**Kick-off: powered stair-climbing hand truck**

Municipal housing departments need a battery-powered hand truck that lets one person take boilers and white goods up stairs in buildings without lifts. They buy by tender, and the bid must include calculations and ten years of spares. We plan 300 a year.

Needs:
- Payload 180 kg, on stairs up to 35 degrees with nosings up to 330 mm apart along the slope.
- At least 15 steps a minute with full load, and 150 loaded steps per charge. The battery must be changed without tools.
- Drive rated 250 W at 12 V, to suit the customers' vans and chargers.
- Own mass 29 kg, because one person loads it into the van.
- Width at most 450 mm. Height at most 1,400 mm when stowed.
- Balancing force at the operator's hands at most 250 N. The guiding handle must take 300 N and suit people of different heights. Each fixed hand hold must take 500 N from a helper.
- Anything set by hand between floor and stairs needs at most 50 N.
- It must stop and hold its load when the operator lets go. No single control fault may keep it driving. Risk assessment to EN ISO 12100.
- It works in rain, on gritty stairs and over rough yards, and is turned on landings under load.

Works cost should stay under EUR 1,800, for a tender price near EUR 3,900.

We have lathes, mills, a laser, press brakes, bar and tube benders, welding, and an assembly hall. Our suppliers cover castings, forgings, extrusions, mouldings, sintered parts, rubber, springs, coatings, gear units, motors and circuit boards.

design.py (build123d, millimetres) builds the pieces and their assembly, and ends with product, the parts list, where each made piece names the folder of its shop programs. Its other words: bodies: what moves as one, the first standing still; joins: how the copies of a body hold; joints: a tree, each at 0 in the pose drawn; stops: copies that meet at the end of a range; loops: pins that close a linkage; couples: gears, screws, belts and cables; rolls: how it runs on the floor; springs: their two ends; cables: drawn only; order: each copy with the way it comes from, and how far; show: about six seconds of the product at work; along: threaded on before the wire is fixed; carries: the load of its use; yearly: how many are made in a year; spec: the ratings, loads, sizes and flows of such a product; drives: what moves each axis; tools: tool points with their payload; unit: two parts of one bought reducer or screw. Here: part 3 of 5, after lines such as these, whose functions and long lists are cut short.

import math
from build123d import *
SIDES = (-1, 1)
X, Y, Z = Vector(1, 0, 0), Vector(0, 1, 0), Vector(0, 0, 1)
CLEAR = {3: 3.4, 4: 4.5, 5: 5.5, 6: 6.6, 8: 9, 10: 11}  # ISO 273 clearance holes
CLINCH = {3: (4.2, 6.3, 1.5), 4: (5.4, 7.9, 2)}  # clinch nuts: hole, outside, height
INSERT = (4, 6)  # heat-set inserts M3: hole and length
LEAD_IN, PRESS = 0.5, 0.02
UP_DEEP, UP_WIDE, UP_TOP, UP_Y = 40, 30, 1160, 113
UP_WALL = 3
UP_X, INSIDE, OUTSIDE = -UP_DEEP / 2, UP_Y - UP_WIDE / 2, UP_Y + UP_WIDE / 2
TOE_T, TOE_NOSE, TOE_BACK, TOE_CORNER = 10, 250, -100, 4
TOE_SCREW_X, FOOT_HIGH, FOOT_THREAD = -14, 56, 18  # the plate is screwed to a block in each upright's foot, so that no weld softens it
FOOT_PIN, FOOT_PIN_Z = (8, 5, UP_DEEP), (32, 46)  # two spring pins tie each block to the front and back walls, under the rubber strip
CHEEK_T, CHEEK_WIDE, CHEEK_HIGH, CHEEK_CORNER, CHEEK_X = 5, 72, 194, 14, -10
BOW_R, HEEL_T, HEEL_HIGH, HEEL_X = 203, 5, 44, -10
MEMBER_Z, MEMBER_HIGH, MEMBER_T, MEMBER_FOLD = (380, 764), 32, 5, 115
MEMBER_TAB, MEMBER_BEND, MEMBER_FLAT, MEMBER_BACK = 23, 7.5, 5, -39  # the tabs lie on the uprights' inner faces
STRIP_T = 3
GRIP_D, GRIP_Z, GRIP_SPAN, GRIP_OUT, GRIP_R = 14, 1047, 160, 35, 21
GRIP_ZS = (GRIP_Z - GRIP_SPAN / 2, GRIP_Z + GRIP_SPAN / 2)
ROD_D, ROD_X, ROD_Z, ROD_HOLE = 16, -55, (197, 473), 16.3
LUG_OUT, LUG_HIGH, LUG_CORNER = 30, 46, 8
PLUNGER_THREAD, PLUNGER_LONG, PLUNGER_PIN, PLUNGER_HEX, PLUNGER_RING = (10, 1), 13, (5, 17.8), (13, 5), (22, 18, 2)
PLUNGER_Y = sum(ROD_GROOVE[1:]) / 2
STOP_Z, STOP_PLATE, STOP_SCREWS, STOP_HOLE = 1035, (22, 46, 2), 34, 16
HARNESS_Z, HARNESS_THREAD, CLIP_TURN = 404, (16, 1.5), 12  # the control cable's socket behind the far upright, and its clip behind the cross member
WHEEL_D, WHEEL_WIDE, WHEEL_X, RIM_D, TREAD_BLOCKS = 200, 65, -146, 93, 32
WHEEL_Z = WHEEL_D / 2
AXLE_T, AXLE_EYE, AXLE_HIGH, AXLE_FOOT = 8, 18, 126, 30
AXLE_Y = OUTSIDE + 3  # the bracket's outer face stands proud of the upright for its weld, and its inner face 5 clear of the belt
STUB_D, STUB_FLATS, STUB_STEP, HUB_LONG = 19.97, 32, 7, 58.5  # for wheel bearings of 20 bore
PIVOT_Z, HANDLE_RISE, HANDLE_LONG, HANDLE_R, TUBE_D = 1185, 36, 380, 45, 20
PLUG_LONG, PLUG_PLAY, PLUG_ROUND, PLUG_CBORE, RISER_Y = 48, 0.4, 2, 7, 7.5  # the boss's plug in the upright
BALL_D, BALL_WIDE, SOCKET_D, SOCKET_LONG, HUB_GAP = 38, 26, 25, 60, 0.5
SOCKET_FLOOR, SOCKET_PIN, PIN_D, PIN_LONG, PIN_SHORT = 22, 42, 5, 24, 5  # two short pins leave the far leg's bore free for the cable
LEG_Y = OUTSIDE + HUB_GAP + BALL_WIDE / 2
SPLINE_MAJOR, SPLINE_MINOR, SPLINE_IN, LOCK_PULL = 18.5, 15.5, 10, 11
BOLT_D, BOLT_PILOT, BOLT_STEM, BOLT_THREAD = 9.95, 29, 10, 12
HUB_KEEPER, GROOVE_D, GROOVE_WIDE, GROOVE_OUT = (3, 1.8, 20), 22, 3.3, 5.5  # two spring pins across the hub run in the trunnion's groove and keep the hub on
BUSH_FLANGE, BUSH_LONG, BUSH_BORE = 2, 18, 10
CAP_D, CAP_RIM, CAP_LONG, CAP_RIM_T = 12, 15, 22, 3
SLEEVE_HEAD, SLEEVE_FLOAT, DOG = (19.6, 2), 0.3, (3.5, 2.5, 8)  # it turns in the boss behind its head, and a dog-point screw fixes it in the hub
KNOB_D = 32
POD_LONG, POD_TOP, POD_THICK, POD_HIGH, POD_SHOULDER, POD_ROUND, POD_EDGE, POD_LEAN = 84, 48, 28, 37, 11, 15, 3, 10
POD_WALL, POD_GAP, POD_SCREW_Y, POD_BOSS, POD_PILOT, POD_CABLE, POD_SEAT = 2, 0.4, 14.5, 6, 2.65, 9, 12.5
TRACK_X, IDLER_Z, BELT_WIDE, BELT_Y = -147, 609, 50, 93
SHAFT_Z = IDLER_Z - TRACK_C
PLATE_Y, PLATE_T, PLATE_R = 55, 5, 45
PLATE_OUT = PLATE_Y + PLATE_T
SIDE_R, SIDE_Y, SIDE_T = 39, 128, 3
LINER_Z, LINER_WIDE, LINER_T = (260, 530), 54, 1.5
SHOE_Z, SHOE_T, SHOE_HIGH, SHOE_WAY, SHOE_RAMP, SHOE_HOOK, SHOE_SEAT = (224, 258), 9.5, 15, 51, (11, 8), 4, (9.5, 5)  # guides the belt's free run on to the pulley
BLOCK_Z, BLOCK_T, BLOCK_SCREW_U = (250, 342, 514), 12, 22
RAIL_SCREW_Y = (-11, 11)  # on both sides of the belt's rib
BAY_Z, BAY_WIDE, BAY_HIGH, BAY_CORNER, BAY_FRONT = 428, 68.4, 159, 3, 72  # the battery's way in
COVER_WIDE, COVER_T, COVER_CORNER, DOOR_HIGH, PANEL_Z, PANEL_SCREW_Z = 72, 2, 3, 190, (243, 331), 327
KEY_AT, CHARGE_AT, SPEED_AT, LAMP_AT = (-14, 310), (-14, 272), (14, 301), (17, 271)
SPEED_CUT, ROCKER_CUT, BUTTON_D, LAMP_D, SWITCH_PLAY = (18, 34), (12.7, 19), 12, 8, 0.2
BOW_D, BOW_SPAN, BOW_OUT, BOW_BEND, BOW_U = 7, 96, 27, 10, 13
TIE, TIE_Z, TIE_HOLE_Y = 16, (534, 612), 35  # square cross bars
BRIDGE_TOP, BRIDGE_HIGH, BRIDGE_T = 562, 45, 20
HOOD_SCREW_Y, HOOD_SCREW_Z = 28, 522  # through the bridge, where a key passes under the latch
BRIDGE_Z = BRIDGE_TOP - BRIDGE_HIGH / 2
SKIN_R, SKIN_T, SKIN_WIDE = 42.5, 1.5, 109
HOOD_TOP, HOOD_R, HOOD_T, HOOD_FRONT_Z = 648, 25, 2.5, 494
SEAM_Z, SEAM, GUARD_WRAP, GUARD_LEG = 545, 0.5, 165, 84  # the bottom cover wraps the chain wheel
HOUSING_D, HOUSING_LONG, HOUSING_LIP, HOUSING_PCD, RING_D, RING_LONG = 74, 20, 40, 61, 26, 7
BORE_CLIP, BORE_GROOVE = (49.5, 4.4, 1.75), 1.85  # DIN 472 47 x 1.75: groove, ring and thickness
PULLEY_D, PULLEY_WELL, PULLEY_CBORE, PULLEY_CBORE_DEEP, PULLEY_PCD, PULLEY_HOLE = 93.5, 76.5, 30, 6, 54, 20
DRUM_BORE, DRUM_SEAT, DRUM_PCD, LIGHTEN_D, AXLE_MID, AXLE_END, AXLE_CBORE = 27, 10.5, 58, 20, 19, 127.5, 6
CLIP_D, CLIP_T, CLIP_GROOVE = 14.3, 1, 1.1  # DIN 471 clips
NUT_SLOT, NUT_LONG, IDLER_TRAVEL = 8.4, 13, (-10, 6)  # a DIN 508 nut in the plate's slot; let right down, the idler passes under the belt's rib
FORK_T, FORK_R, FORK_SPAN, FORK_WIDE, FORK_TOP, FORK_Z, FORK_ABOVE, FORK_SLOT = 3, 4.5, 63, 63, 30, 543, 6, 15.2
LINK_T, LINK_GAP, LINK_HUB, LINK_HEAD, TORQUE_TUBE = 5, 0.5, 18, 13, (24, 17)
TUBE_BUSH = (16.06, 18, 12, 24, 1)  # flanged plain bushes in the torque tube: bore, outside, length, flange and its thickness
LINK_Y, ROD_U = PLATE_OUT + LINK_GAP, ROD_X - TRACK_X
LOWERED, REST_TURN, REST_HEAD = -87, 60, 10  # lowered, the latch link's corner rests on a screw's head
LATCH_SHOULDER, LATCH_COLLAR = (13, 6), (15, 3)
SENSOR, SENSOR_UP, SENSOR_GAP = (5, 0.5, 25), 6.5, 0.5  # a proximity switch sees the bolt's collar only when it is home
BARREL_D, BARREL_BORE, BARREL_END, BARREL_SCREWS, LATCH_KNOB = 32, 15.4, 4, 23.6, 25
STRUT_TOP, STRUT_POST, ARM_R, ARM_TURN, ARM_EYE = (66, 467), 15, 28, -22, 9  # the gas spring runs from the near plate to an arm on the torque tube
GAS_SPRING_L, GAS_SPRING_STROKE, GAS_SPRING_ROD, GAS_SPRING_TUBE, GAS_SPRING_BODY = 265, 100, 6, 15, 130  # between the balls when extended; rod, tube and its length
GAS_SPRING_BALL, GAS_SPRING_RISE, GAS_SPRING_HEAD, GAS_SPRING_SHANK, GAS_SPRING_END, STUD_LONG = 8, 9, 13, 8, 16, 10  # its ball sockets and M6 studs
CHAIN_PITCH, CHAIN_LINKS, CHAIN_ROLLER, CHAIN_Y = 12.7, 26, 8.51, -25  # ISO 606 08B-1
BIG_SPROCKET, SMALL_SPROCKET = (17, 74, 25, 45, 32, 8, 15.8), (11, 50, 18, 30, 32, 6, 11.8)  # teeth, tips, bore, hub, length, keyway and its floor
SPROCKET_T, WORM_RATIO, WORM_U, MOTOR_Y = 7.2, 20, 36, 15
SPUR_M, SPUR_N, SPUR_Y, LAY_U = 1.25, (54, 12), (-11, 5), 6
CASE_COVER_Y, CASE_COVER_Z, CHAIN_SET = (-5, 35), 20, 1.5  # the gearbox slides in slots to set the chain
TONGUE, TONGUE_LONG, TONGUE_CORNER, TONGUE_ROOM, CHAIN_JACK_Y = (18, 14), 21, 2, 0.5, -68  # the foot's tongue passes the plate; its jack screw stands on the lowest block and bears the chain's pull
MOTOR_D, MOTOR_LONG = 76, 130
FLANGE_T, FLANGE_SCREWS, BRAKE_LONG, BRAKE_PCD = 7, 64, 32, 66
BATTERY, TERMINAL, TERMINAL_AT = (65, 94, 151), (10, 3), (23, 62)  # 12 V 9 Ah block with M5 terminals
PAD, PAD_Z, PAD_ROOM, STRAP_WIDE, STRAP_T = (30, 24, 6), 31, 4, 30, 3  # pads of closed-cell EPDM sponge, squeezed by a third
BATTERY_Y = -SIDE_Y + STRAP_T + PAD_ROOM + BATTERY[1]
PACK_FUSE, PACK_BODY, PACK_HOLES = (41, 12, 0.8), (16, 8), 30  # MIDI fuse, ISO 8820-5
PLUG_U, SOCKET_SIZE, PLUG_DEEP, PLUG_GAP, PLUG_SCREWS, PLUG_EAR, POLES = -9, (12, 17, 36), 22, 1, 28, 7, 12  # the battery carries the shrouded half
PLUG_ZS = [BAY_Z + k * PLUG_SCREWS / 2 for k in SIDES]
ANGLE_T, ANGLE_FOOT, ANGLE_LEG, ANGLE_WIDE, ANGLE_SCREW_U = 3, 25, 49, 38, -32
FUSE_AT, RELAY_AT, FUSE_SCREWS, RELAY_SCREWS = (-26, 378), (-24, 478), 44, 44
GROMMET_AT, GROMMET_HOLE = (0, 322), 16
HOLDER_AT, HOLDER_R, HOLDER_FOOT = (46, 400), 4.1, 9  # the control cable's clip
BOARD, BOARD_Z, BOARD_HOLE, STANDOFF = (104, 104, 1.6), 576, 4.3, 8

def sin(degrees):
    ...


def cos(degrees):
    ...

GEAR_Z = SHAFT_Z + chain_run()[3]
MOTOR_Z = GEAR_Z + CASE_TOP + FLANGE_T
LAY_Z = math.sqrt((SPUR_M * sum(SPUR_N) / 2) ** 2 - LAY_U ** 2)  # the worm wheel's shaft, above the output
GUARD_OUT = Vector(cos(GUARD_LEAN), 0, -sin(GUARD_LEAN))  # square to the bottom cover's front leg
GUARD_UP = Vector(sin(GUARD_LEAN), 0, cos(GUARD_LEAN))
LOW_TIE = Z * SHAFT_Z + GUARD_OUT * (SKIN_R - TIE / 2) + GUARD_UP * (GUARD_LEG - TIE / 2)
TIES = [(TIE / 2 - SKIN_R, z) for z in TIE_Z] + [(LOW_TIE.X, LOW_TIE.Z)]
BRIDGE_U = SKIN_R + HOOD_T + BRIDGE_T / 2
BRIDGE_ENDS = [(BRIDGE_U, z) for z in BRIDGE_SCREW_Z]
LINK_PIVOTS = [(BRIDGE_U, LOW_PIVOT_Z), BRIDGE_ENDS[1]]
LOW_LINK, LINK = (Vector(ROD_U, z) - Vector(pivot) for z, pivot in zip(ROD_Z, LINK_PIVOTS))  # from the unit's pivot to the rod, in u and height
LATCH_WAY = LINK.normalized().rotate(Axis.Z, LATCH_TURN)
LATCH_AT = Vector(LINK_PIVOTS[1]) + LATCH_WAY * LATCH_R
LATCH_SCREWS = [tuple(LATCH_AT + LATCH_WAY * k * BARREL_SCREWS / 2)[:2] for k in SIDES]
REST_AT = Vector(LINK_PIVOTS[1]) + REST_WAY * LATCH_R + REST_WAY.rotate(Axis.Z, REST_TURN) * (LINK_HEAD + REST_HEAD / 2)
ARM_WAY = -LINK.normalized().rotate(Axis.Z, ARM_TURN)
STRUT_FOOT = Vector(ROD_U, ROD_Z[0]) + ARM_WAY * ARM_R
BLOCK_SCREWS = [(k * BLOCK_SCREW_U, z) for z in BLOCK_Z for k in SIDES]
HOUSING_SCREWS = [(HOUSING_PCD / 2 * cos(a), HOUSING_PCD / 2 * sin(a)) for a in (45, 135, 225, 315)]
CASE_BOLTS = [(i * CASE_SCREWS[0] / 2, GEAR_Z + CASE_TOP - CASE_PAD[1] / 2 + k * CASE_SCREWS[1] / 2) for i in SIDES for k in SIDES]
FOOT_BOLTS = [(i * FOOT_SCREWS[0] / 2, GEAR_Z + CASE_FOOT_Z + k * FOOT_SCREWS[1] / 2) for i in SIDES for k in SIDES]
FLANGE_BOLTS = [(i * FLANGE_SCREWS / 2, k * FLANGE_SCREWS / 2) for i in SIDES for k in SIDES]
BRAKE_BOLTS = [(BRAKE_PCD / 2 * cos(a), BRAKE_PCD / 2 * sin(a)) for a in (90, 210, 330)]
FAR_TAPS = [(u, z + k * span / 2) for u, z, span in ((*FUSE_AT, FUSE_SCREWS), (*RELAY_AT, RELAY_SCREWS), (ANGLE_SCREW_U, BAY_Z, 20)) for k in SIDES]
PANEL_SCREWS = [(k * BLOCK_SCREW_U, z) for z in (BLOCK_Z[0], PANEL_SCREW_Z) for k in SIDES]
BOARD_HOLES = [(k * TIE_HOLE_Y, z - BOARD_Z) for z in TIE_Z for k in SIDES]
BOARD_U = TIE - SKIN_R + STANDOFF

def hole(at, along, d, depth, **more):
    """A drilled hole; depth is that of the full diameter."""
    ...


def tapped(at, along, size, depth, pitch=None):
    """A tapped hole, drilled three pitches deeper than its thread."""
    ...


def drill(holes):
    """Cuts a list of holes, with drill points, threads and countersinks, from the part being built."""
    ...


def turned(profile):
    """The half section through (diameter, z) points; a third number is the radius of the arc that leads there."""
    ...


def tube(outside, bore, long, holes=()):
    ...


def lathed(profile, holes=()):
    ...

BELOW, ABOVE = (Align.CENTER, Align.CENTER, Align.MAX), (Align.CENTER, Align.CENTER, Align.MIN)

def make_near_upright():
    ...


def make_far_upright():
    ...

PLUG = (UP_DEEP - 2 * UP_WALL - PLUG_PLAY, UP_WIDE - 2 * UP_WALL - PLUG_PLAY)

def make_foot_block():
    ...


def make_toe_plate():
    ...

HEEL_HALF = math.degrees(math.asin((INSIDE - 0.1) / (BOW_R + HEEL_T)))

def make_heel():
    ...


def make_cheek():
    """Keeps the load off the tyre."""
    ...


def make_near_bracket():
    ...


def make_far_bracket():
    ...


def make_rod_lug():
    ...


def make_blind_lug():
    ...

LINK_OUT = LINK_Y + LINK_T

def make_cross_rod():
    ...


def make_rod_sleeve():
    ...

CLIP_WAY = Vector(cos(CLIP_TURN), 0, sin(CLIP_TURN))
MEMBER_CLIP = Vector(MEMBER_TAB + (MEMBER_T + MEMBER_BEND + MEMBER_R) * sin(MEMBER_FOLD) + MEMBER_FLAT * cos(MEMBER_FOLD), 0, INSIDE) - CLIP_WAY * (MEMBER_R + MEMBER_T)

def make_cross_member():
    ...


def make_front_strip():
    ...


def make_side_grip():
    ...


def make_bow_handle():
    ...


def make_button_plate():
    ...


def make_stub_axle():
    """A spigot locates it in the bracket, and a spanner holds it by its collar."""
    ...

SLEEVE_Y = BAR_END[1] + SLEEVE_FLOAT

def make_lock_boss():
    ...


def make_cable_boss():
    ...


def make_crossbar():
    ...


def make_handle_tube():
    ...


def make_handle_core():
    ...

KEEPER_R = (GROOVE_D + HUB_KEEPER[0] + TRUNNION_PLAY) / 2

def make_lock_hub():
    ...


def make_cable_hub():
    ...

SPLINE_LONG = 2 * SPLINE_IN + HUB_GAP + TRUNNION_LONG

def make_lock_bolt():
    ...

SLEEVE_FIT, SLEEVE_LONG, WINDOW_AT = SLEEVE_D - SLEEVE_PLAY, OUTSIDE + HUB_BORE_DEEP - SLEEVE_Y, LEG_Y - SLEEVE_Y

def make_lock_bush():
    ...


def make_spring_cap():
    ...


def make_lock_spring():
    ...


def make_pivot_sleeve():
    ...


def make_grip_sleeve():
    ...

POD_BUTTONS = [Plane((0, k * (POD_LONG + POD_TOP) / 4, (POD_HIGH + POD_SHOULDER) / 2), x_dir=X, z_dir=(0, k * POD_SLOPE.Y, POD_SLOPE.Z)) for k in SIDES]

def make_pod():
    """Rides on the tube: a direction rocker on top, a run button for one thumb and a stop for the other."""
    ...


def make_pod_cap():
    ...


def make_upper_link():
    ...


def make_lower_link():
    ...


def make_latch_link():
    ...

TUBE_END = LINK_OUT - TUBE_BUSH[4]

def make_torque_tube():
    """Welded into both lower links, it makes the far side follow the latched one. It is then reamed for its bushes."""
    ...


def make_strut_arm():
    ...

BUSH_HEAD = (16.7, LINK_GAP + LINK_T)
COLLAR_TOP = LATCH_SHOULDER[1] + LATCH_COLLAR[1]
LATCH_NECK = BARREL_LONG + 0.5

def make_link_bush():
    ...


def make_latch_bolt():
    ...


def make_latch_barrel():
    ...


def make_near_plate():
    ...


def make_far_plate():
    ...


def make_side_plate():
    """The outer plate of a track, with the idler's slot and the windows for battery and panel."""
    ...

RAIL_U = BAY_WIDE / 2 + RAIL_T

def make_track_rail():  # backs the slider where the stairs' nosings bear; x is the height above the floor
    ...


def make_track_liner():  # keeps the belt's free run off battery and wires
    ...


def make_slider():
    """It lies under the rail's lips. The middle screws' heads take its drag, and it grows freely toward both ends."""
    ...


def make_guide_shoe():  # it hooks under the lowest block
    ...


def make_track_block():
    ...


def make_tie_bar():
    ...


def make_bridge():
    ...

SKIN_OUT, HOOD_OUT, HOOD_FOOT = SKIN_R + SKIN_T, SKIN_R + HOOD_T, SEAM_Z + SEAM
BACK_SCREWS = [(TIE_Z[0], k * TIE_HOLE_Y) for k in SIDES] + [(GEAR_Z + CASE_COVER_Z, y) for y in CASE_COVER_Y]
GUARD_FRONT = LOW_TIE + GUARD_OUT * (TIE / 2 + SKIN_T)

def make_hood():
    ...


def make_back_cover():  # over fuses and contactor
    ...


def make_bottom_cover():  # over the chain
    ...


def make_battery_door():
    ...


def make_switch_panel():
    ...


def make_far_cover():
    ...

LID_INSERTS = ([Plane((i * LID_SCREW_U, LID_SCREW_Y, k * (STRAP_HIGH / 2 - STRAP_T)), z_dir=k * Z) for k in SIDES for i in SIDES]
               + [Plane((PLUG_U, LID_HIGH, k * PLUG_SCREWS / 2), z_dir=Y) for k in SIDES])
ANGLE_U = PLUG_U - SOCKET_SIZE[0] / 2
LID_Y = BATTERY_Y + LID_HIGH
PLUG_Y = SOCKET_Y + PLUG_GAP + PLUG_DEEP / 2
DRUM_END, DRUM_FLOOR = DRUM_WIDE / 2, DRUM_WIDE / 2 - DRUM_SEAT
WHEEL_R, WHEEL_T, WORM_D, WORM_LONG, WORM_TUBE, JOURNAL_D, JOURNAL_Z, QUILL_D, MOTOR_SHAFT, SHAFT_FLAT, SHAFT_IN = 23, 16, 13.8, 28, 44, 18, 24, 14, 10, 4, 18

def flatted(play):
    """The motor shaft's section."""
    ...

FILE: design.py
def make_motor_rotor():
    with BuildPart() as part:
        revolve(turned([(0, 0), (MOTOR_SHAFT, 0), (MOTOR_SHAFT, 14.1), (22, 14.1), (22, 22), (52, 22), (52, 92), (26, 92), (26, MOTOR_LONG - 16.1), (MOTOR_SHAFT, MOTOR_LONG - 16.1), (MOTOR_SHAFT, MOTOR_LONG), (0, MOTOR_LONG)]), Axis.Z)
        extrude(flatted(0), amount=SHAFT_IN, dir=-Z)
        extrude(Plane.XY.offset(MOTOR_LONG) * flatted(0), amount=SHAFT_IN, dir=Z)
    return part.part


def make_brake_body():
    with BuildPart() as part:
        revolve(turned([(58, 0), (MOTOR_D, 0), (MOTOR_D, BRAKE_LONG - 1), (MOTOR_D - 2, BRAKE_LONG), (22, BRAKE_LONG), (22, 5.7), (58, 5.7)]), Axis.Z)
        with Locations(*BRAKE_BOLTS):
            Cylinder(4.3 / 2, BRAKE_LONG, align=ABOVE, mode=Mode.SUBTRACT)
    return part.part


def make_brake_disc():
    with BuildPart() as part:
        revolve(turned([(0, 0.1), (56, 0.1), (56, 5.6), (18, 5.6), (18, 14), (0, 14)]), Axis.Z)
        extrude(flatted(0.02), amount=BRAKE_LONG, dir=Z, mode=Mode.SUBTRACT)
    return part.part


BEAD_D = RIM_D - 14


def make_tyre():
    half, shoulder = WHEEL_WIDE / 2, 20
    with BuildPart() as part:
        with BuildSketch(Plane.XZ) as section:
            Polygon((BEAD_D / 2, 24), (BEAD_D / 2, -24), (RIM_D / 2, -24), (RIM_D / 2 + 10, -half), (WHEEL_D / 2, -half), (WHEEL_D / 2, half), (RIM_D / 2 + 10, half), (RIM_D / 2, 24), align=None)
            fillet(section.vertices().group_by(Axis.X)[-1], shoulder)
            fillet(section.vertices().filter_by(lambda v: abs(v.X - RIM_D / 2 - 10) < 0.01), 14)
            with Locations(((WHEEL_D + BEAD_D) / 4, 0)):  # the air in the tube
                RectangleRounded(48, 42, 18, mode=Mode.SUBTRACT)
            with Locations((WHEEL_D / 2, -7), (WHEEL_D / 2, 7)):
                Rectangle(6, 3, mode=Mode.SUBTRACT)
        revolve(axis=Axis.Z)
        with BuildSketch(Plane.XZ, mode=Mode.PRIVATE) as section:  # the gaps of the block tread run over each shoulder
            with Locations((WHEEL_D / 2 + 2, 10)):
                Rectangle(shoulder, half, align=(Align.MAX, Align.MIN))
            with Locations((WHEEL_D / 2 - shoulder, half - shoulder)):
                Circle(shoulder - 3.5, mode=Mode.SUBTRACT)
        gap = extrude(section.sketch, amount=2, both=True, mode=Mode.PRIVATE)
        with Locations(*[Rot(0, 0, k * 180 / TREAD_BLOCKS) * Rot(180 * (k % 2), 0, 0) for k in range(2 * TREAD_BLOCKS)]):
            add(gap, mode=Mode.SUBTRACT)
    return part.part


def make_wheel_rim():
    inner, outer = 1 - WHEEL_WIDE / 2, HUB_LONG - 1 - WHEEL_WIDE / 2
    with BuildPart() as part:
        revolve(turned([(26.1, inner), (40, inner), (40, -2), (BEAD_D - 8, -2), (BEAD_D - 4, -28), (RIM_D, -28), (RIM_D, -24), (BEAD_D, -24),
                        (BEAD_D, 24), (RIM_D, 24), (RIM_D, 28), (BEAD_D - 4, 28), (BEAD_D - 8, 2), (40, 2), (40, outer), (26.1, outer)]), Axis.Z)
        with BuildSketch():
            with PolarLocations((BEAD_D + 32) / 4, 6):
                Rectangle((BEAD_D - 40) / 2 + 2, 3)
        extrude(amount=20, both=True)
    return part.part


def make_wheel_bearings():  # both inner rings and the tube between them
    return tube(26, 20, HUB_LONG)


def bearing_ring(bearing, outer):
    bore, outside, wide, ring = bearing
    return lathed([(ring + 0.6, 0), (outside - 0.6, 0), (outside, 0.3), (outside, wide - 0.3), (outside - 0.6, wide), (ring + 0.6, wide)]) if outer else tube(ring, bore, wide)


BATTERY_HOLES = [tapped((k * TERMINAL_AT[0], BATTERY[1] / 2 + TERMINAL[1], TERMINAL_AT[1]), -Y, 5, 9) for k in SIDES]


def make_battery():
    with BuildPart() as part:
        with BuildSketch(Plane.YZ):
            RectangleRounded(BATTERY[1], BATTERY[2], 3)
        extrude(amount=BATTERY[0] / 2, both=True)
        with Locations(*[Plane(h["at"], z_dir=Y) for h in BATTERY_HOLES]):
            Cylinder(TERMINAL[0] / 2, TERMINAL[1], align=BELOW)
        drill(BATTERY_HOLES)
    return part.part


def make_pack_fuse():
    with BuildPart() as part:
        with BuildSketch():
            RectangleRounded(*PACK_FUSE[:2], 2)
            with GridLocations(PACK_HOLES, 0, 2, 1):
                Circle(CLEAR[5] / 2, mode=Mode.SUBTRACT)
        extrude(amount=PACK_FUSE[2])
        with Locations((0, 0, -2.5)):
            Box(PACK_BODY[0], PACK_FUSE[1], PACK_BODY[1], align=ABOVE)
    return part.part


def make_battery_socket():
    with BuildPart() as part:
        Box(*SOCKET_SIZE, align=(Align.CENTER, Align.MAX, Align.CENTER))
        for d, span, deep in ((5, POLES, 12), (CLEAR[3], PLUG_SCREWS, SOCKET_SIZE[1]), (6, PLUG_SCREWS, SOCKET_SIZE[1] - PLUG_EAR)):
            with BuildSketch(Plane.XZ):
                with GridLocations(0, span, 1, 2):
                    Circle(d / 2)
            extrude(amount=deep, mode=Mode.SUBTRACT)
    return part.part


def make_battery_plug():  # its tapered pins find the socket
    with BuildPart() as part:
        Box(SOCKET_SIZE[0], PLUG_DEEP, SOCKET_SIZE[2])
        with Locations(*[Plane((0, -PLUG_DEEP / 2, k * POLES / 2), z_dir=-Y) for k in SIDES]):
            add(lathed([(0, 0), (5, 0), (5, 8), (2.6, 11), (0, 11)]))
        with Locations(*[Plane((SOCKET_SIZE[0] / 2, 0, k * PLUG_SCREWS / 2), z_dir=X) for k in SIDES]):
            Cylinder(CLEAR[3] / 2, SOCKET_SIZE[0], align=BELOW, mode=Mode.SUBTRACT)
            Cylinder(3, SOCKET_SIZE[0] - PLUG_EAR, align=BELOW, mode=Mode.SUBTRACT)
    return part.part


def footed(wide, long, high, screws, studs):
    """A box on a foot with two screw holes, and its terminals on top."""
    with BuildPart() as part:
        with BuildSketch():
            RectangleRounded(wide, screws + 10, 3)
            with GridLocations(0, screws, 1, 2):
                Circle(CLEAR[4] / 2, mode=Mode.SUBTRACT)
        extrude(amount=3)
        Box(wide, long, high, align=ABOVE)
        with Locations(*[(*p, high) for p in studs]):
            Cylinder(2.5, 6, align=ABOVE)
    return part.part


FUSE_HIGH, FUSE_STUDS, RELAY_HIGH, RELAY_STUDS = 16, [(0, 11), (-5, -11), (5, -11)], 28, [(-8, -9), (-8, 9), (8, -9), (8, 9)]


def make_fuse():
    return footed(20, 34, FUSE_HIGH, FUSE_SCREWS, FUSE_STUDS)


def make_contactor():
    return footed(28, 30, RELAY_HIGH, RELAY_SCREWS, RELAY_STUDS)


def snap_in(d, head, high, deep):
    """A round button or lamp with two barbs behind a panel of 2."""
    with BuildPart() as part:
        revolve(turned([(0, -deep), (d - 2, -deep), (d - 2, -6), (d, -6), (d, 0), (d + 2.5, 0), (d + 2.5, 1.5), (head, 1.5), (head, high - 1), (head - 2, high), (0, high)]), Axis.Z)
        with BuildSketch(Plane.XZ):
            Polygon((-d / 2 - 0.5, -COVER_T), (-d / 2 + 0.3, -6), (d / 2 - 0.3, -6), (d / 2 + 0.5, -COVER_T), align=None)
        extrude(amount=1.2, both=True)
    return part.part


def make_pod_stop():  # on the pod's far slope
    return snap_in(BUTTON_D, 13, 5, 13)


def rocker(wide, long):
    with BuildPart() as part:
        Box(wide, long, 11, align=BELOW)
        Box(wide + 2.4, long + 2.4, 2, align=ABOVE)
        with BuildSketch(Plane.YZ):
            Polygon((1 - long / 2, 2), (long / 2 - 1, 2), (long / 2 - 1, 4.5), (0, 3), (1 - long / 2, 4.5), align=None)
        extrude(amount=wide / 2 - 1.5, both=True)
        with BuildSketch(Plane.YZ):
            Polygon((-long / 2 - 0.5, -COVER_T), (-long / 2, -8), (long / 2, -8), (long / 2 + 0.5, -COVER_T), align=None)
        extrude(amount=2, both=True)
        with Locations(*[(0, k * 6, -11) for k in (-1, 0, 1)]):
            Box(4.8, 0.8, 5, align=BELOW)
    return part.part


def make_key_switch():
    with BuildPart() as part:
        revolve(turned([(0, -22), (10, -22), (10, -12), (BUTTON_D, -12), (BUTTON_D, 0), (16, 0), (14, 3), (0, 3)]), Axis.Z)
        with BuildSketch(Plane.YZ):  # the key
            with Locations((0, 6)):
                Rectangle(5, 8)
            with Locations((0, 16)):
                Circle(8)
                Circle(2, mode=Mode.SUBTRACT)
        extrude(amount=1, both=True)
    return part.part


def make_charge_socket():
    return lathed([(0, -20), (10, -20), (10, -12), (BUTTON_D, -12), (BUTTON_D, 0), (16, 0), (16, 4), (15, 5), (6, 5), (6, -5), (2, -5), (2, 2), (0, 2)])


def ball_knob(d, foot, bore, deep):  # DIN 319
    rise = math.sqrt(d ** 2 - foot ** 2) / 2
    return lathed([(bore, 0), (foot, 0), (d, rise, d / 2), (0, rise + d / 2, d / 2), (0, deep), (bore, deep)])


def make_thumb_screw():  # DIN 653
    with BuildPart() as part:
        revolve(turned([(0, -16), (3, -16), (4, -15.5), (4, 0), (15, 0), (16, 0.5), (16, 3), (15, 3.5), (0, 3.5)]), Axis.Z)
        with PolarLocations(8.2, 18):
            Cylinder(0.7, 3.5, align=ABOVE, mode=Mode.SUBTRACT)
    return part.part


HEX_KEY = {"ISO4762": {3: 2.5, 4: 3, 5: 4, 6: 5}, "ISO7380": {3: 2, 4: 2.5, 5: 3, 6: 4, 8: 5}, "ISO10642": {3: 2, 4: 2.5, 5: 3, 6: 4, 10: 6}, "ISO4026": {5: 2.5, 6: 3, 8: 4}, "DIN 7984": {5: 3, 6: 4}}
HEADS = {"ISO4762": {3: 5.5, 4: 7, 5: 8.5, 6: 10}, "ISO7380": {3: 5.7, 4: 7.6, 5: 9.5, 6: 10.5, 8: 14}, "DIN 7984": {5: 8.5, 6: REST_HEAD}}
LOW_HEAD, FLANGE_HEAD = {5: 3.5, 6: 4}, (10, 6.6, 14.2, 1.1)


def screw(norm, d, long):
    tip = min(0.12 * d, 0.6)
    if norm == "ISO4762":
        head = [(d, 0), (HEADS[norm][d], 0), (HEADS[norm][d], 0.9 * d), (0.9 * HEADS[norm][d], d)]
    elif norm == "DIN 7984":
        head = [(d, 0), (HEADS[norm][d], 0), (HEADS[norm][d], LOW_HEAD[d] - 0.3), (HEADS[norm][d] - 0.6, LOW_HEAD[d])]
    elif norm == "ISO7380":
        head = [(d, 0), (HEADS[norm][d], 0), (HEADS[norm][d], 0.08 * d), (0.8 * d, 0.55 * d, 0.9 * d)]
    else:
        head = [(d, -0.62 * d), (2.24 * d, 0)] if norm == "ISO10642" else [(d, 0)]
    top = head[-1][1]
    with BuildPart() as part:
        revolve(turned([(0, -long), (d - 2 * tip, -long), (d, tip - long), *head, (0, top)]), Axis.Z)
        with BuildSketch(Plane.XY.offset(top)):
            RegularPolygon(HEX_KEY[norm][d] / 2, 6, major_radius=False)
        extrude(amount=-(0.55 if norm == "ISO4762" else 0.38) * d, mode=Mode.SUBTRACT)
    return part.part


def flange_bolt(d, long):  # DIN 6921
    flats, high, flange, edge = FLANGE_HEAD
    with BuildPart() as part:
        revolve(turned([(0, -long), (d - 1, -long), (d, LEAD_IN - long), (d, 0), (flange, 0), (flange, edge), (flats - 1, 2 * edge), (0, 2 * edge)]), Axis.Z)
        add(hexagon(flats, high, d, 0))
    return part.part


def make_dog_screw():  # ISO 4028, standing on its point
    with BuildPart() as part:
        revolve(turned([(0, 0), (DOG[0], 0), DOG[:2], (5, DOG[1]), (5, DOG[2]), (0, DOG[2])]), Axis.Z)
        with BuildSketch(Plane.XY.offset(DOG[2])):
            RegularPolygon(HEX_KEY["ISO4026"][5] / 2, 6, major_radius=False)
        extrude(amount=-3, mode=Mode.SUBTRACT)
    return part.part

def make_tapping_screw():
    with BuildPart() as part:
        revolve(turned([(0, -32), (0.6, -32), (2.9, -29.7), (2.9, 0), (5.5, 0), (5.5, 1.4), (3.6, 2.4), (0, 2.4)]), Axis.Z)
        with Locations((0, 0, 2.4)):
            Box(2.8, 0.6, 2.4, mode=Mode.SUBTRACT)
            Box(0.6, 2.8, 2.4, mode=Mode.SUBTRACT)
    return part.part


def hexagon(flats, high, bore, deep, stud=0):
    """A nut, or a standoff with a stud of its own thread."""
    with BuildPart() as part:
        with BuildSketch():
            RegularPolygon(flats / 2, 6, major_radius=False)
        extrude(amount=high)
        if deep:
            with Locations((0, 0, high)):
                Cylinder(bore / 2, deep, align=BELOW, mode=Mode.SUBTRACT)
        if stud:
            Cylinder(bore / 2, stud, align=BELOW)
    return part.part


def make_flange_nut():  # DIN 6926
    with BuildPart() as part:
        add(hexagon(10, 8, 6, 8))
        add(tube(14.2, 6, 1.2))
    return part.part


def clinch_nut(size):
    shank, outside, high = CLINCH[size]
    return lathed([(size, -0.9), (shank, -0.9), (shank, 0), (outside, 0), (outside, high), (size, high)])


def make_lid_insert():
    return lathed([(3, -INSERT[1]), (INSERT[0], -INSERT[1]), (INSERT[0], 0), (3, 0)])


def make_slot_nut():  # DIN 508
    with BuildPart() as part:
        Box(NUT_LONG, NUT_LONG, 6, align=BELOW)
        Box(7.8, NUT_LONG, 4, align=ABOVE)
        Cylinder(3, 20, mode=Mode.SUBTRACT)
    return part.part


def make_circlip():  # DIN 471
    with BuildPart() as part:
        with BuildSketch():
            Circle(9.5)
            Circle(CLIP_D / 2, mode=Mode.SUBTRACT)
            Rectangle(12, 2, align=(Align.MIN, Align.CENTER), mode=Mode.SUBTRACT)
        extrude(amount=CLIP_T)
    return part.part


def make_bore_circlip():  # DIN 472
    with BuildPart() as part:
        with BuildSketch():
            Circle(BORE_CLIP[0] / 2)
            Circle(BORE_CLIP[0] / 2 - BORE_CLIP[1], mode=Mode.SUBTRACT)
            Rectangle(BORE_CLIP[0], 7, align=(Align.MIN, Align.CENTER), mode=Mode.SUBTRACT)
        extrude(amount=BORE_CLIP[2])
    return part.part


def parallel_key(wide, high, long, _):  # DIN 6885
    with BuildPart() as part:
        with BuildSketch():
            SlotOverall(long, wide)
        extrude(amount=high)
    return part.part


def make_tube_bush():  # its flange stands on z = 0
    bore, outside, long, flange, thick = TUBE_BUSH
    return lathed([(bore, thick - long), (outside - 1, thick - long), (outside, thick + 0.8 - long), (outside, 0), (flange, 0), (flange, thick), (bore + 0.6, thick), (bore, thick - 0.3)])


def ball_socket(x, way):
    """The gas spring's socket at x, its shank pointing along way."""
    with BuildPart() as part:
        with Locations((x, 0, GAS_SPRING_RISE - 0.3 * GAS_SPRING_BALL)):
            Cylinder(GAS_SPRING_HEAD / 2, GAS_SPRING_BALL, align=ABOVE)
        fillet(part.faces().sort_by(Axis.Z)[-1].edges(), 0.15 * GAS_SPRING_BALL)
        with Locations(along_strut(x + way * 0.4 * GAS_SPRING_HEAD, way)):
            Cylinder(GAS_SPRING_SHANK / 2, GAS_SPRING_END - 0.4 * GAS_SPRING_HEAD, align=ABOVE)
        with Locations((x, 0, GAS_SPRING_RISE)):
            Sphere(GAS_SPRING_BALL / 2 + 0.1, mode=Mode.SUBTRACT)
    return part.part


def along_strut(x, way=1):
    return Location((x, 0, GAS_SPRING_RISE), (0, 90 * way, 0))


def ball_stud(x):
    with BuildPart() as part:
        with Locations((x, 0, 0)):
            add(hexagon(GAS_SPRING_BALL, 0.35 * GAS_SPRING_RISE, 6, 0, STUD_LONG))
            Cylinder(0.27 * GAS_SPRING_BALL, GAS_SPRING_RISE, align=ABOVE)
        with Locations((x, 0, GAS_SPRING_RISE)):
            Sphere(GAS_SPRING_BALL / 2)
    return part.part


def make_gas_spring_tube_stud():
    return ball_stud(0)


def make_gas_spring_rod_stud():
    return ball_stud(GAS_SPRING_L)


def make_gas_spring_tube():
    mouth = GAS_SPRING_END + GAS_SPRING_BODY
    with BuildPart() as part:
        with Locations(along_strut(GAS_SPRING_END)):
            Cylinder(GAS_SPRING_TUBE / 2, GAS_SPRING_BODY, align=ABOVE)
        fillet(part.faces().sort_by(Axis.X)[0].edges(), 0.2 * GAS_SPRING_TUBE)
        fillet(part.faces().sort_by(Axis.X)[-1].edges(), 0.1 * GAS_SPRING_TUBE)
        with Locations(along_strut(mouth - 0.6 * GAS_SPRING_TUBE)):  # the groove that holds the rod's guide
            Torus(GAS_SPRING_TUBE / 2 + 0.6, 1.2, mode=Mode.SUBTRACT)
        with Locations(along_strut(mouth)):
            Cylinder(GAS_SPRING_ROD / 2 + 0.1, GAS_SPRING_BODY - 6, align=BELOW, mode=Mode.SUBTRACT)
        add(ball_socket(0, 1))
    return part.part


def make_gas_spring_rod():
    with BuildPart() as part:
        with Locations(along_strut(GAS_SPRING_L - GAS_SPRING_END)):
            Cylinder(GAS_SPRING_ROD / 2, GAS_SPRING_L - 2 * GAS_SPRING_END - 8 - GAS_SPRING_STROKE, align=BELOW)
        add(ball_socket(GAS_SPRING_L, -1))
    return part.part


HARNESS_FLANGE, HARNESS_TAIL, HARNESS_DEEP, HARNESS_BEND, HARNESS_ARM = (20, 4), 15, 8.5, 26, 29  # M12 A, IEC 61076-2-101


def make_harness_socket():
    (d, high), thread_d = HARNESS_FLANGE, HARNESS_THREAD[0]
    return lathed([(0, -HARNESS_TAIL), (thread_d, -HARNESS_TAIL), (thread_d, 0), (d, 0), (d, high), (12, high), (12, high - HARNESS_DEEP - LEAD_IN), (0, high - HARNESS_DEEP - LEAD_IN)])


def make_harness_plug():  # angled, with a screw ring
    d = HARNESS_FLANGE[0]
    with BuildPart() as part:
        revolve(turned([(0, 0), (12, 0), (12, HARNESS_DEEP), (d, HARNESS_DEEP), (d, 14), (d - 4, 14), (d - 4, HARNESS_BEND + 6), (d - 8, HARNESS_BEND + 8), (0, HARNESS_BEND + 8)]), Axis.Z)
        with Locations(Plane((0, 0, HARNESS_BEND), z_dir=X)):
            Cone(6.5, 4.5, HARNESS_ARM, align=ABOVE)
    return part.part


def make_latch_sensor():  # its face is on z = 0
    return lathed([(0, 0), (SENSOR[0], 0), (SENSOR[0], SENSOR[2]), (0, SENSOR[2])])


def make_rod_plunger():  # its collar stands on z = 0, and a finger pulls its ring
    d, (pin, tip), (flats, high), (ring, bore, thick) = PLUNGER_THREAD[0], PLUNGER_PIN, PLUNGER_HEX, PLUNGER_RING
    with BuildPart() as part:
        revolve(turned([(0, -tip), (pin - 1, -tip), (pin, LEAD_IN - tip), (pin, -PLUNGER_LONG), (d, -PLUNGER_LONG), (d, 0), (pin, 0), (pin, high + 2), (0, high + 2)]), Axis.Z)
        add(hexagon(flats, high, d, 0))
        with BuildSketch(Plane.XZ):
            with Locations((0, high + ring / 2 + 0.5)):
                Circle(ring / 2)
                Circle(bore / 2, mode=Mode.SUBTRACT)
        extrude(amount=thick / 2, both=True)
    return part.part


def make_cable_clip():
    with BuildPart() as part:
        with BuildSketch(Plane.XZ):
            Rectangle(HOLDER_FOOT + 5, 3, align=Align.MIN)
            with Locations((0, HOLDER_R)):
                Circle(HOLDER_R)
                Circle(HOLDER_R - 1.5, mode=Mode.SUBTRACT)
            with Locations((-HOLDER_R - 1, HOLDER_R)):  # a thumb opens the catch by this tab
                Rectangle(3, 2)
        extrude(amount=5, both=True)
        drill([hole((HOLDER_FOOT, 0, 3), -Z, CLEAR[4], 3)])
    return part.part


def make_grommet():
    return lathed([(11, -2), (16, -2), (18, 0), (GROMMET_HOLE, 0), (GROMMET_HOLE, PLATE_T), (20, PLATE_T), (20, PLATE_T + 2), (11, PLATE_T + 2)])


# ---------------------------------------------------------------- places
def at(origin, z_dir=Z, x_dir=None):
    return Plane(Vector(origin), x_dir=x_dir, z_dir=z_dir).location


def unit(u, y, z):
    """A point of the drive unit."""
    return Vector(TRACK_X + u, y, z)


def facing(side, y, u=0, z=0):
    """On one side of the drive unit, y from its middle, with z outward and y up."""
    return at(unit(u, side * y, z), side * Y, -side * X)


def on_axis(side, y, z, way=1):
    """On the track shaft or an idler, with x down."""
    return at(unit(0, side * y, z), way * side * Y, -Z)


PIVOT = Vector(UP_X, 0, PIVOT_Z)
LEG_WAY_OUT, LEG_UP = Vector(cos(HANDLE_RISE), 0, sin(HANDLE_RISE)), Vector(-sin(HANDLE_RISE), 0, cos(HANDLE_RISE))
GRIP_AT = PIVOT + LEG_WAY_OUT * HANDLE_LONG
POD_WAYS = (Z, Vector(cos(HANDLE_RISE + POD_LEAN), 0, sin(HANDLE_RISE + POD_LEAN)))
PODS = [at(centre, up, Y.cross(up)) for centre, up in zip((PIVOT, GRIP_AT), POD_WAYS)]
LOCK_Y = SPLINE_IN - OUTSIDE  # the inner end of the splines
SPRING_Y = LOCK_Y + BUSH_LONG
MOTOR_AT, LAY_AT = unit(WORM_U, MOTOR_Y, MOTOR_Z), unit(LAY_U, 0, GEAR_Z + LAY_Z)
BRAKE_AT = MOTOR_AT + Z * MOTOR_LONG
FACE_Y = SIDE_Y + COVER_T
STOP_AT = Vector(UP_X, INSIDE - STOP_PLATE[2], STOP_Z)
BOARD_AT = at(unit(BOARD_U, 0, BOARD_Z), X, Y)
HEEL_START = Vector(HEEL_X - HEEL_T * cos(HEEL_HALF), INSIDE - 0.1, TOE_T + HEEL_HIGH / 2)
SMALL_BEARINGS = [at(unit(0, k * BELT_Y + way * DRUM_FLOOR, IDLER_Z), way * Y) for k in SIDES for way in SIDES]
WHEELS = [at((WHEEL_X, k * (OUTSIDE + STUB_STEP + WHEEL_WIDE / 2), WHEEL_Z), k * Y) for k in SIDES]
WHEEL_END = OUTSIDE + STUB_STEP + HUB_LONG
PULLEY_END = BELT_Y + BELT_WIDE / 2 - PULLEY_CBORE_DEEP
WASHER_T = 2
LINK_WAYS = [Vector(way.X, 0, way.Y) for way in (LOW_LINK, LINK)]
LINK_PLACES = {(k, n): at(unit(u, k * LINK_Y, z), k * Y, LINK_WAYS[n]) for k in SIDES for n, (u, z) in enumerate(LINK_PIVOTS)}
LATCH = at(unit(LATCH_AT.X, -PLATE_Y, LATCH_AT.Y), Y, Vector(LATCH_WAY.X, 0, LATCH_WAY.Y))
BRIDGE_FRONT = BRIDGE_U + BRIDGE_T / 2
SENSOR_AT = LATCH * at((0, LATCH_COLLAR[0] / 2 + SENSOR_GAP, SENSOR_UP), Y)
ARM_Y = STRUT_POST - PLATE_Y  # both ball studs stand on this plane
STRUT_SEATS = [unit(p.X, ARM_Y, p.Y) for p in (Vector(STRUT_TOP), STRUT_FOOT)]
STRUT_BALLS = [seat + Y * GAS_SPRING_RISE for seat in STRUT_SEATS]
STRUT_WAY = (STRUT_BALLS[1] - STRUT_BALLS[0]).normalized()
TUBE_AT, ROD_AT = at(STRUT_SEATS[0], Y, STRUT_WAY), at(STRUT_SEATS[1] - STRUT_WAY * GAS_SPRING_L, Y, STRUT_WAY)
LID_AT = Location(unit(0, BATTERY_Y, BAY_Z))
PLUS, MINUS = (unit(k * TERMINAL_AT[0], BATTERY_Y + TERMINAL[1], BAY_Z + TERMINAL_AT[1]) for k in (1, -1))
FUSED = PLUS - X * PACK_HOLES
HARNESS_AT = Vector(-UP_DEEP, UP_Y, HARNESS_Z)
HARNESS_PLUG = at(HARNESS_AT + X * (HARNESS_DEEP - HARNESS_FLANGE[1]), -X, -Y)
MEMBERS = [at((MEMBER_BACK, INSIDE, z), -Y, X) for z in MEMBER_Z]
CLIPS = [at(unit(HOLDER_AT[0], -PLATE_Y, HOLDER_AT[1]), Y, X), MEMBERS[0] * at(MEMBER_CLIP, -CLIP_WAY, CLIP_WAY.cross(Y)) * Pos(-HOLDER_FOOT, 0, 0)]
PLUNGERS = [at((ROD_X, PLUNGER_Y, z + LUG_HIGH / 2), Z, X) for z in ROD_Z]

# Each screw: its standard, its size, and where the copies bear, with z toward the head. All but the covers' screws go in with thread locker, as do the rods' plungers, both knobs, the spring cap and the gas spring's studs.
SCREWS = {
    "Toe screw": ("ISO10642", 10, 25, [at((TOE_SCREW_X, k * UP_Y, 0), -Z) for k in SIDES]),
    "Member screw": ("ISO7380", 5, 8, [at((UP_X, k * (INSIDE + UP_WALL), z), k * Y) for k in SIDES for z in MEMBER_Z]),
    "Stub screw": ("ISO10642", 10, 25, [at((WHEEL_X, k * (AXLE_Y - AXLE_T), WHEEL_Z), -k * Y) for k in SIDES]),
    "End screw": ("ISO7380", 8, 16, [on_axis(k, PULLEY_END + WASHER_T, SHAFT_Z) for k in SIDES] + [at((WHEEL_X, k * (WHEEL_END + WASHER_T), WHEEL_Z), k * Y) for k in SIDES]),
    "Grip screw": ("ISO4762", 6, 12, [at((UP_WALL - UP_DEEP, k * UP_Y, GRIP_ZS[0]), X) for k in SIDES]),
    "Boss screw": ("ISO4762", 6, 40, [at((UP_X + PLUG[0] / 2 - PLUG_CBORE, k * UP_Y, GRIP_ZS[1]), X) for k in SIDES]),
    "Set screw": ("ISO4026", 5, 5, [at((UP_X - TUBE_D / 2 - 5, k * (UP_Y - RISER_Y), PIVOT_Z), -X) for k in SIDES]
                  + [at(unit(s[2] / 2 + 5, CHAIN_Y - s[4] / 2, z), X) for s, z in ((BIG_SPROCKET, SHAFT_Z), (SMALL_SPROCKET, GEAR_Z))]),
    "Plate screw": ("ISO7380", 3, 6, [at(STOP_AT + Z * k * STOP_SCREWS / 2, -Y) for k in SIDES]),
    "Block screw": ("ISO7380", 6, 16, [at(unit(u, k * PLATE_Y, z), -k * Y) for k in SIDES for u, z in BLOCK_SCREWS]),
    "Housing screw": ("ISO10642", 4, 25, [facing(k, PLATE_OUT + HOUSING_LONG, u, SHAFT_Z + z) for k in SIDES for u, z in HOUSING_SCREWS]),
    "Tie screw": ("ISO10642", 6, 16, [facing(k, PLATE_OUT, *p) for k in SIDES for p in TIES + BRIDGE_ENDS[:1]]),
    "Link screw": ("ISO10642", 6, 20, [facing(k, PLATE_OUT + BUSH_HEAD[1], *p) for k in SIDES for p in LINK_PIVOTS]),
    "Latch screw": ("ISO10642", 4, 12, [facing(-1, PLATE_OUT, *p) for p in LATCH_SCREWS]),
    "Rest screw": ("DIN 7984", 6, 8, [facing(-1, PLATE_OUT, REST_AT.X, REST_AT.Y)]),
    "Gearbox screw": ("DIN 6921", 6, 16, [facing(1, PLATE_OUT, *p) for p in CASE_BOLTS]),
    "Foot screw": ("DIN 6921", 6, 55, [facing(-1, PLATE_OUT, *p) for p in FOOT_BOLTS]),
    "Motor screw": ("ISO4762", 5, 14, [at(MOTOR_AT + Vector(*p, FLANGE_T)) for p in FLANGE_BOLTS]),
    "Brake screw": ("ISO4762", 4, 40, [at(BRAKE_AT + Vector(*p, BRAKE_LONG)) for p in BRAKE_BOLTS]),
    "Jack screw": ("ISO4026", 8, 35, [at(unit(0, k * BELT_Y, FORK_Z - 35), -Z) for k in SIDES] + [at(unit(0, CHAIN_JACK_Y, BLOCK_Z[0] + BLOCK_T / 2 + 35))]),
    "Axle screw": ("ISO4762", 6, 70, [on_axis(k, AXLE_END - AXLE_CBORE, IDLER_Z) for k in SIDES]),
    "Rail screw": ("DIN 7984", 5, 12, [at(unit(-RAIL_U, k * BELT_Y + y, z), -X) for k in SIDES for z in BLOCK_Z for y in RAIL_SCREW_Y]
                   + [at(unit(BAY_WIDE / 2 + SHOE_T - SHOE_SEAT[1], k * BELT_Y + y, BLOCK_Z[0]), X) for k in SIDES for y in RAIL_SCREW_Y]),
    "Liner screw": ("ISO7380", 5, 8, [at(unit(BAY_WIDE / 2 + LINER_T, y - BELT_Y, z), X) for z in BLOCK_Z[1:] for y in RAIL_SCREW_Y]),
    "Side screw": ("ISO10642", 4, 12, [facing(k, SIDE_Y, *p) for k in SIDES for p in BLOCK_SCREWS[2:]]),
    "Panel screw": ("ISO7380", 4, 16, [facing(k, FACE_Y, *p) for k in SIDES for p in PANEL_SCREWS[:2]] + [facing(1, FACE_Y, 0, BLOCK_Z[2])]),
    "Cover screw": ("ISO7380", 4, 8, [facing(k, FACE_Y, *p) for k in SIDES for p in PANEL_SCREWS[2:]]
                    + [at(unit(-SKIN_OUT, y, z), -X) for z, y in BACK_SCREWS + [(GEAR_Z - CASE_COVER_Z, y) for y in CASE_COVER_Y]]
                    + [at(unit(GUARD_FRONT.X, k * TIE_HOLE_Y, GUARD_FRONT.Z), GUARD_OUT) for k in SIDES]
                    + [at(unit(u, PLATE_Y - 3, z), -Y) for u, z in FAR_TAPS]
                    + [at(unit(0, -TIE_HOLE_Y, 0) + LOW_TIE - GUARD_OUT * (TIE / 2 + SKIN_T), -GUARD_OUT)] + [clip * Pos(HOLDER_FOOT, 0, 3) for clip in CLIPS]),
    "Hood screw": ("ISO10642", 4, 8, [at(unit(-HOOD_OUT, k * TIE_HOLE_Y, TIE_Z[1]), -X) for k in SIDES]),
    "Board screw": ("ISO7380", 4, 6, [BOARD_AT * Pos(*p, BOARD[2]) for p in BOARD_HOLES]),
    "Bridge screw": ("ISO7380", 4, 25, [at(unit(BRIDGE_FRONT, k * HOOD_SCREW_Y, HOOD_SCREW_Z), X) for k in SIDES]),
    "Bow screw": ("ISO7380", 4, 12, [at(unit(BOW_U, k * BOW_SPAN / 2, HOOD_TOP - HOOD_T), -Z) for k in SIDES] + [at(unit(0, STRAP_T - SIDE_Y, BAY_Z + k * BOW_SPAN / 2), Y) for k in SIDES]),
    "Plug screw": ("ISO4762", 3, 12, [at(unit(PLUG_U, LID_Y + PLUG_EAR, z), Y) for z in PLUG_ZS] + [at(unit(ANGLE_U + PLUG_EAR, PLUG_Y, z), X) for z in PLUG_ZS]),
    "Lid screw": ("ISO10642", 3, 8, [LID_AT * seat.offset(STRAP_T).location for seat in LID_INSERTS[:4]]),
    "Terminal screw": ("ISO7380", 5, 8, [at(PLUS + Y * PACK_FUSE[2], Y), at(MINUS, Y), at(FUSED, -Y)]),
}


def each(places, shape):
    return [place * shape for place in places]


def screws(name):
    norm, d, long, places = SCREWS[name]
    return each(places, flange_bolt(d, long) if norm == "DIN 6921" else screw(norm, d, long))


if __name__ == "__main__":
    assembly = Compound(children=[
        Location((0, 0, 0)) * make_toe_plate(),  # Toe plate-1
        Location((UP_X, -UP_Y, TOE_T)) * make_near_upright(),  # Near upright-1
        Location((UP_X, UP_Y, TOE_T)) * make_far_upright(),  # Far upright-1
        *each([Location((UP_X, k * UP_Y, TOE_T)) for k in SIDES], make_foot_block()),  # Foot block
        *each([at((0, k * UP_Y, TOE_T + z), -X) for k in SIDES for z in FOOT_PIN_Z], tube(*FOOT_PIN)),  # Foot pin
        at(HEEL_START, (cos(HEEL_HALF), -sin(HEEL_HALF), 0), (-sin(HEEL_HALF), -cos(HEEL_HALF), 0)) * make_heel(),  # Heel-1
        *each([at((CHEEK_X + CHEEK_T * (k < 0), k * OUTSIDE, TOE_T), k * X, k * Y) for k in SIDES], make_cheek()),  # Cheek
        at((-UP_DEEP, AXLE_T - AXLE_Y, TOE_T), -Y, X) * make_near_bracket(),  # Near bracket-1
        at((-UP_DEEP, AXLE_Y, TOE_T), -Y, X) * make_far_bracket(),  # Far bracket-1
        *each([at((-UP_DEEP, -INSIDE, z), -Y, X) for z in ROD_Z], make_blind_lug()),  # Blind lug
        *each([at((-UP_DEEP, OUTSIDE, z), -Y, X) for z in ROD_Z], make_rod_lug()),  # Rod lug
        *each(MEMBERS, make_cross_member()),  # Cross member
        *each([at((STRIP_T / 2, k * UP_Y, TOE_T), Z, X) for k in SIDES], make_front_strip()),  # Front strip
        *each([at((-UP_DEEP, k * UP_Y, GRIP_Z), Y, -X) for k in SIDES], make_side_grip()),  # Side grip
        *each([at((ROD_X, 0, z), Y) for z in ROD_Z], make_cross_rod()),  # Cross rod
        *each([at((ROD_X, k * (LINK_OUT + LINK_GAP), z), k * Y) for k in SIDES for z in ROD_Z], make_rod_sleeve()),  # Rod sleeve
        *each(PLUNGERS, make_rod_plunger()),  # Rod plunger
        at((ROD_X, -TUBE_END, ROD_Z[0]), Y) * make_torque_tube(),  # Torque tube-1
        *each([at((ROD_X, k * TUBE_END, ROD_Z[0]), k * Y) for k in SIDES], make_tube_bush()),  # Tube bush
        at((ROD_X, ARM_Y - LINK_T, ROD_Z[0]), Y, (ARM_WAY.X, 0, ARM_WAY.Y)) * make_strut_arm(),  # Strut arm-1
        at(unit(STRUT_TOP[0], -PLATE_Y, STRUT_TOP[1]), Y, X) * hexagon(10, STRUT_POST, 6, STUD_LONG + 1, STUD_LONG),  # Strut post-1
        TUBE_AT * make_gas_spring_tube_stud(),  # Gas spring tube stud-1
        TUBE_AT * make_gas_spring_tube(),  # Gas spring tube-1
        ROD_AT * make_gas_spring_rod(),  # Gas spring rod-1
        ROD_AT * make_gas_spring_rod_stud(),  # Gas spring rod stud-1
        *each([LINK_PLACES[k, 0] for k in SIDES], make_lower_link()),  # Lower link
        LINK_PLACES[1, 1] * make_upper_link(),  # Upper link-1
        LINK_PLACES[-1, 1] * make_latch_link(),  # Latch link-1
        *each([facing(k, PLATE_OUT, *p) for k in SIDES for p in LINK_PIVOTS], make_link_bush()),  # Link bush
        *each([at(unit(BRIDGE_U, k * PLATE_Y, LINK_PIVOTS[0][1]), -k * Y) for k in SIDES], make_flange_nut()),  # Link nut
        LATCH * make_latch_barrel(),  # Latch barrel-1
        LATCH * make_latch_bolt(),  # Latch bolt-1
        LATCH * Pos(0, 0, LATCH_NECK) * ball_knob(LATCH_KNOB, 15, 6, 11),  # Latch knob-1
        SENSOR_AT * make_latch_sensor(),  # Latch sensor-1
        LATCH * at((0, BARREL_D / 2, SENSOR_UP), Y, X) * hexagon(8, 2.5, SENSOR[0], 2.5),  # Sensor nut-1
        at(STOP_AT + Y * STOP_PLATE[2], -Y, X) * make_button_plate(),  # Button plate-1
        at(STOP_AT, -Y, X) * snap_in(BUTTON_D, 13, 11, 14),  # Stop button-1
        at(HARNESS_AT, -X) * make_harness_socket(),  # Harness socket-1
        HARNESS_PLUG * make_harness_plug(),  # Harness plug-1
        *each([at((WHEEL_X, k * AXLE_Y, WHEEL_Z), k * Y) for k in SIDES], make_stub_axle()),  # Stub axle
        *each(WHEELS, make_tyre()),  # Tyre
        *each(WHEELS, make_wheel_rim()),  # Wheel rim
        *each([at((WHEEL_X, k * (OUTSIDE + STUB_STEP), WHEEL_Z), k * Y) for k in SIDES], make_wheel_bearings()),  # Wheel bearings
        *each([on_axis(k, PULLEY_END, SHAFT_Z) for k in SIDES] + [at((WHEEL_X, k * WHEEL_END, WHEEL_Z), k * Y) for k in SIDES], tube(24, 8.4, WASHER_T)),  # End washer
        Location(PIVOT - Y * UP_Y) * make_lock_boss(),  # Lock boss-1
        Location(PIVOT + Y * UP_Y) * make_cable_boss(),  # Cable boss-1
        Location(PIVOT) * make_crossbar(),  # Crossbar-1
        at(PIVOT + Y * SLEEVE_Y, Y, LEG_WAY_OUT) * make_pivot_sleeve(),  # Pivot sleeve-1
        at(PIVOT + Y * LOCK_Y, Y) * make_lock_bush(),  # Lock bush-1
        at(PIVOT + Y * LOCK_Y, -Y, LEG_WAY_OUT) * make_lock_bolt(),  # Lock bolt-1
        *each([at(PIVOT + Y * SPRING_Y, Y), LATCH * Pos(0, 0, COLLAR_TOP)], make_lock_spring()),  # Lock spring
        at(PIVOT + Y * (LOCK_Y + BOLT_PILOT + CAP_LONG), -Y) * make_spring_cap(),  # Spring cap-1
        at(PIVOT + Y * (LOCK_Y - SPLINE_LONG - BOLT_STEM), -Y) * ball_knob(KNOB_D, 18, 8, 15),  # Lock knob-1
        at(PIVOT - Y * LEG_Y, LEG_WAY_OUT, -LEG_UP) * make_lock_hub(),  # Lock hub-1
        *each([at(PIVOT - Y * (OUTSIDE + GROOVE_OUT) + LEG_WAY_OUT * k * KEEPER_R - LEG_UP * HUB_KEEPER[2] / 2, LEG_UP) for k in SIDES], tube(*HUB_KEEPER)),  # Keeper pin
        at(PIVOT + Y * LEG_Y, LEG_WAY_OUT, -LEG_UP) * make_cable_hub(),  # Cable hub-1
        at(PIVOT + Y * LEG_Y - LEG_WAY_OUT * (SLEEVE_FIT / 2 - DOG[1]), -LEG_WAY_OUT) * make_dog_screw(),  # Dog screw-1
        at(PIVOT, LEG_UP, LEG_WAY_OUT) * make_handle_tube(),  # Handle tube-1
        at(PIVOT - Y * LEG_Y, LEG_WAY_OUT, -LEG_UP) * make_handle_core(),  # Handle core-1
        at(PIVOT - Y * LEG_Y + LEG_WAY_OUT * SOCKET_PIN - LEG_UP * PIN_LONG / 2, LEG_UP) * tube(PIN_D, 3, PIN_LONG),  # Spring pin-1
        *each([at(PIVOT + Y * LEG_Y + LEG_WAY_OUT * SOCKET_PIN + LEG_UP * k * (SOCKET_D / 2 - 0.3), -k * LEG_UP) for k in SIDES], tube(PIN_D, 3, PIN_SHORT)),  # Short pin
        *each([at(centre + Y * k * (POD_LONG + 1) / 2, k * Y) for centre in (PIVOT, GRIP_AT) for k in SIDES], make_grip_sleeve()),  # Grip sleeve
        *each(PODS, make_pod()),  # Pod
        *each(PODS, make_pod_cap()),  # Pod cap
        *each([pod * Pos(0, 0, POD_HIGH) for pod in PODS], rocker(*ROCKER_CUT)),  # Direction rocker
        *each([pod * POD_BUTTONS[0].location for pod in PODS], snap_in(BUTTON_D, 9, 3.5, 13)),  # Run button
        *each([pod * POD_BUTTONS[1].location for pod in PODS], make_pod_stop()),  # Pod stop
        *each([pod * at((0, k * POD_SCREW_Y, -POD_SEAT), -Z) for pod in PODS for k in SIDES], make_tapping_screw()),  # Pod screw

        at(unit(0, -PLATE_Y, 0), -Y, X) * make_near_plate(),  # Near plate-1
        at(unit(0, PLATE_OUT, 0), -Y, X) * make_far_plate(),  # Far plate-1
        *each([at(unit(0, k * PLATE_OUT, z - BLOCK_T / 2), Z, k * X) for k in SIDES for z in BLOCK_Z], make_track_block()),  # Track block
        *each([at(unit(u, 0, z), up, Y.cross(up)) for (u, z), up in zip(TIES, (Z, Z, GUARD_UP))], make_tie_bar()),  # Tie bar
        Location(unit(BRIDGE_U, 0, BRIDGE_Z)) * make_bridge(),  # Bridge-1
        *each([at(unit(0, k * SIDE_Y, 0), -k * Y, k * X) for k in SIDES], make_side_plate()),  # Side plate
        *each([at(unit(-BAY_WIDE / 2, k * BELT_Y, 0), -X, Z) for k in SIDES], make_track_rail()),  # Track rail
        at(unit(BAY_WIDE / 2, -BELT_Y, 0), X, Z) * make_track_liner(),  # Track liner-1
        *each([at(unit(-RAIL_U, k * BELT_Y, 0), -X, Z) for k in SIDES], make_slider()),  # Slider
        *each([at(unit(BAY_WIDE / 2, k * BELT_Y, 0), X, Z) for k in SIDES], make_guide_shoe()),  # Guide shoe
        at(unit(-HOOD_OUT, 0, HOOD_FOOT), X, Z) * make_hood(),  # Hood-1
        at(unit(-SKIN_OUT, 0, SEAM_Z), X, -Z) * make_back_cover(),  # Back cover-1
        at(unit(-SKIN_OUT, 0, GEAR_Z), X, -Z) * make_bottom_cover(),  # Bottom cover-1
        *each([at(unit(u, k * (SIDE_Y - SIDE_T), z), -k * Y) for k in SIDES for u, z in PANEL_SCREWS[2:]] + [at(unit(SKIN_R, k * HOOD_SCREW_Y, HOOD_SCREW_Z), -X) for k in SIDES], clinch_nut(4)),  # Clinch nut
        *each([at(unit(ANGLE_U - ANGLE_T, PLUG_Y, z), -X) for z in PLUG_ZS], clinch_nut(3)),  # Plug nut
        *each([at(unit(BOW_U, 0, HOOD_TOP), -X, Z), at(unit(0, -FACE_Y, BAY_Z), X, -Y)], make_bow_handle()),  # Bow handle
        facing(-1, SIDE_Y) * make_battery_door(),  # Battery door-1
        facing(-1, SIDE_Y) * make_switch_panel(),  # Switch panel-1
        facing(1, SIDE_Y) * make_far_cover(),  # Far cover-1
        *each([facing(-1, FACE_Y, 0, z) for z in BLOCK_Z[1:]], make_thumb_screw()),  # Thumb screw
        facing(-1, FACE_Y, *KEY_AT) * make_key_switch(),  # Key switch-1
        facing(-1, FACE_Y, *CHARGE_AT) * make_charge_socket(),  # Charge socket-1
        *each([at(unit(u, -SIDE_Y, z), Y, X) for u, z in (KEY_AT, CHARGE_AT)], hexagon(14, 2.5, BUTTON_D, 2.5)),  # Panel nut
        facing(-1, FACE_Y, *SPEED_AT) * rocker(*SPEED_CUT),  # Speed rocker-1
        facing(-1, FACE_Y, *LAMP_AT) * snap_in(LAMP_D, 6, 3, 16),  # Battery lamp-1
        facing(-1, PLATE_Y, *GROMMET_AT) * make_grommet(),  # Grommet-1
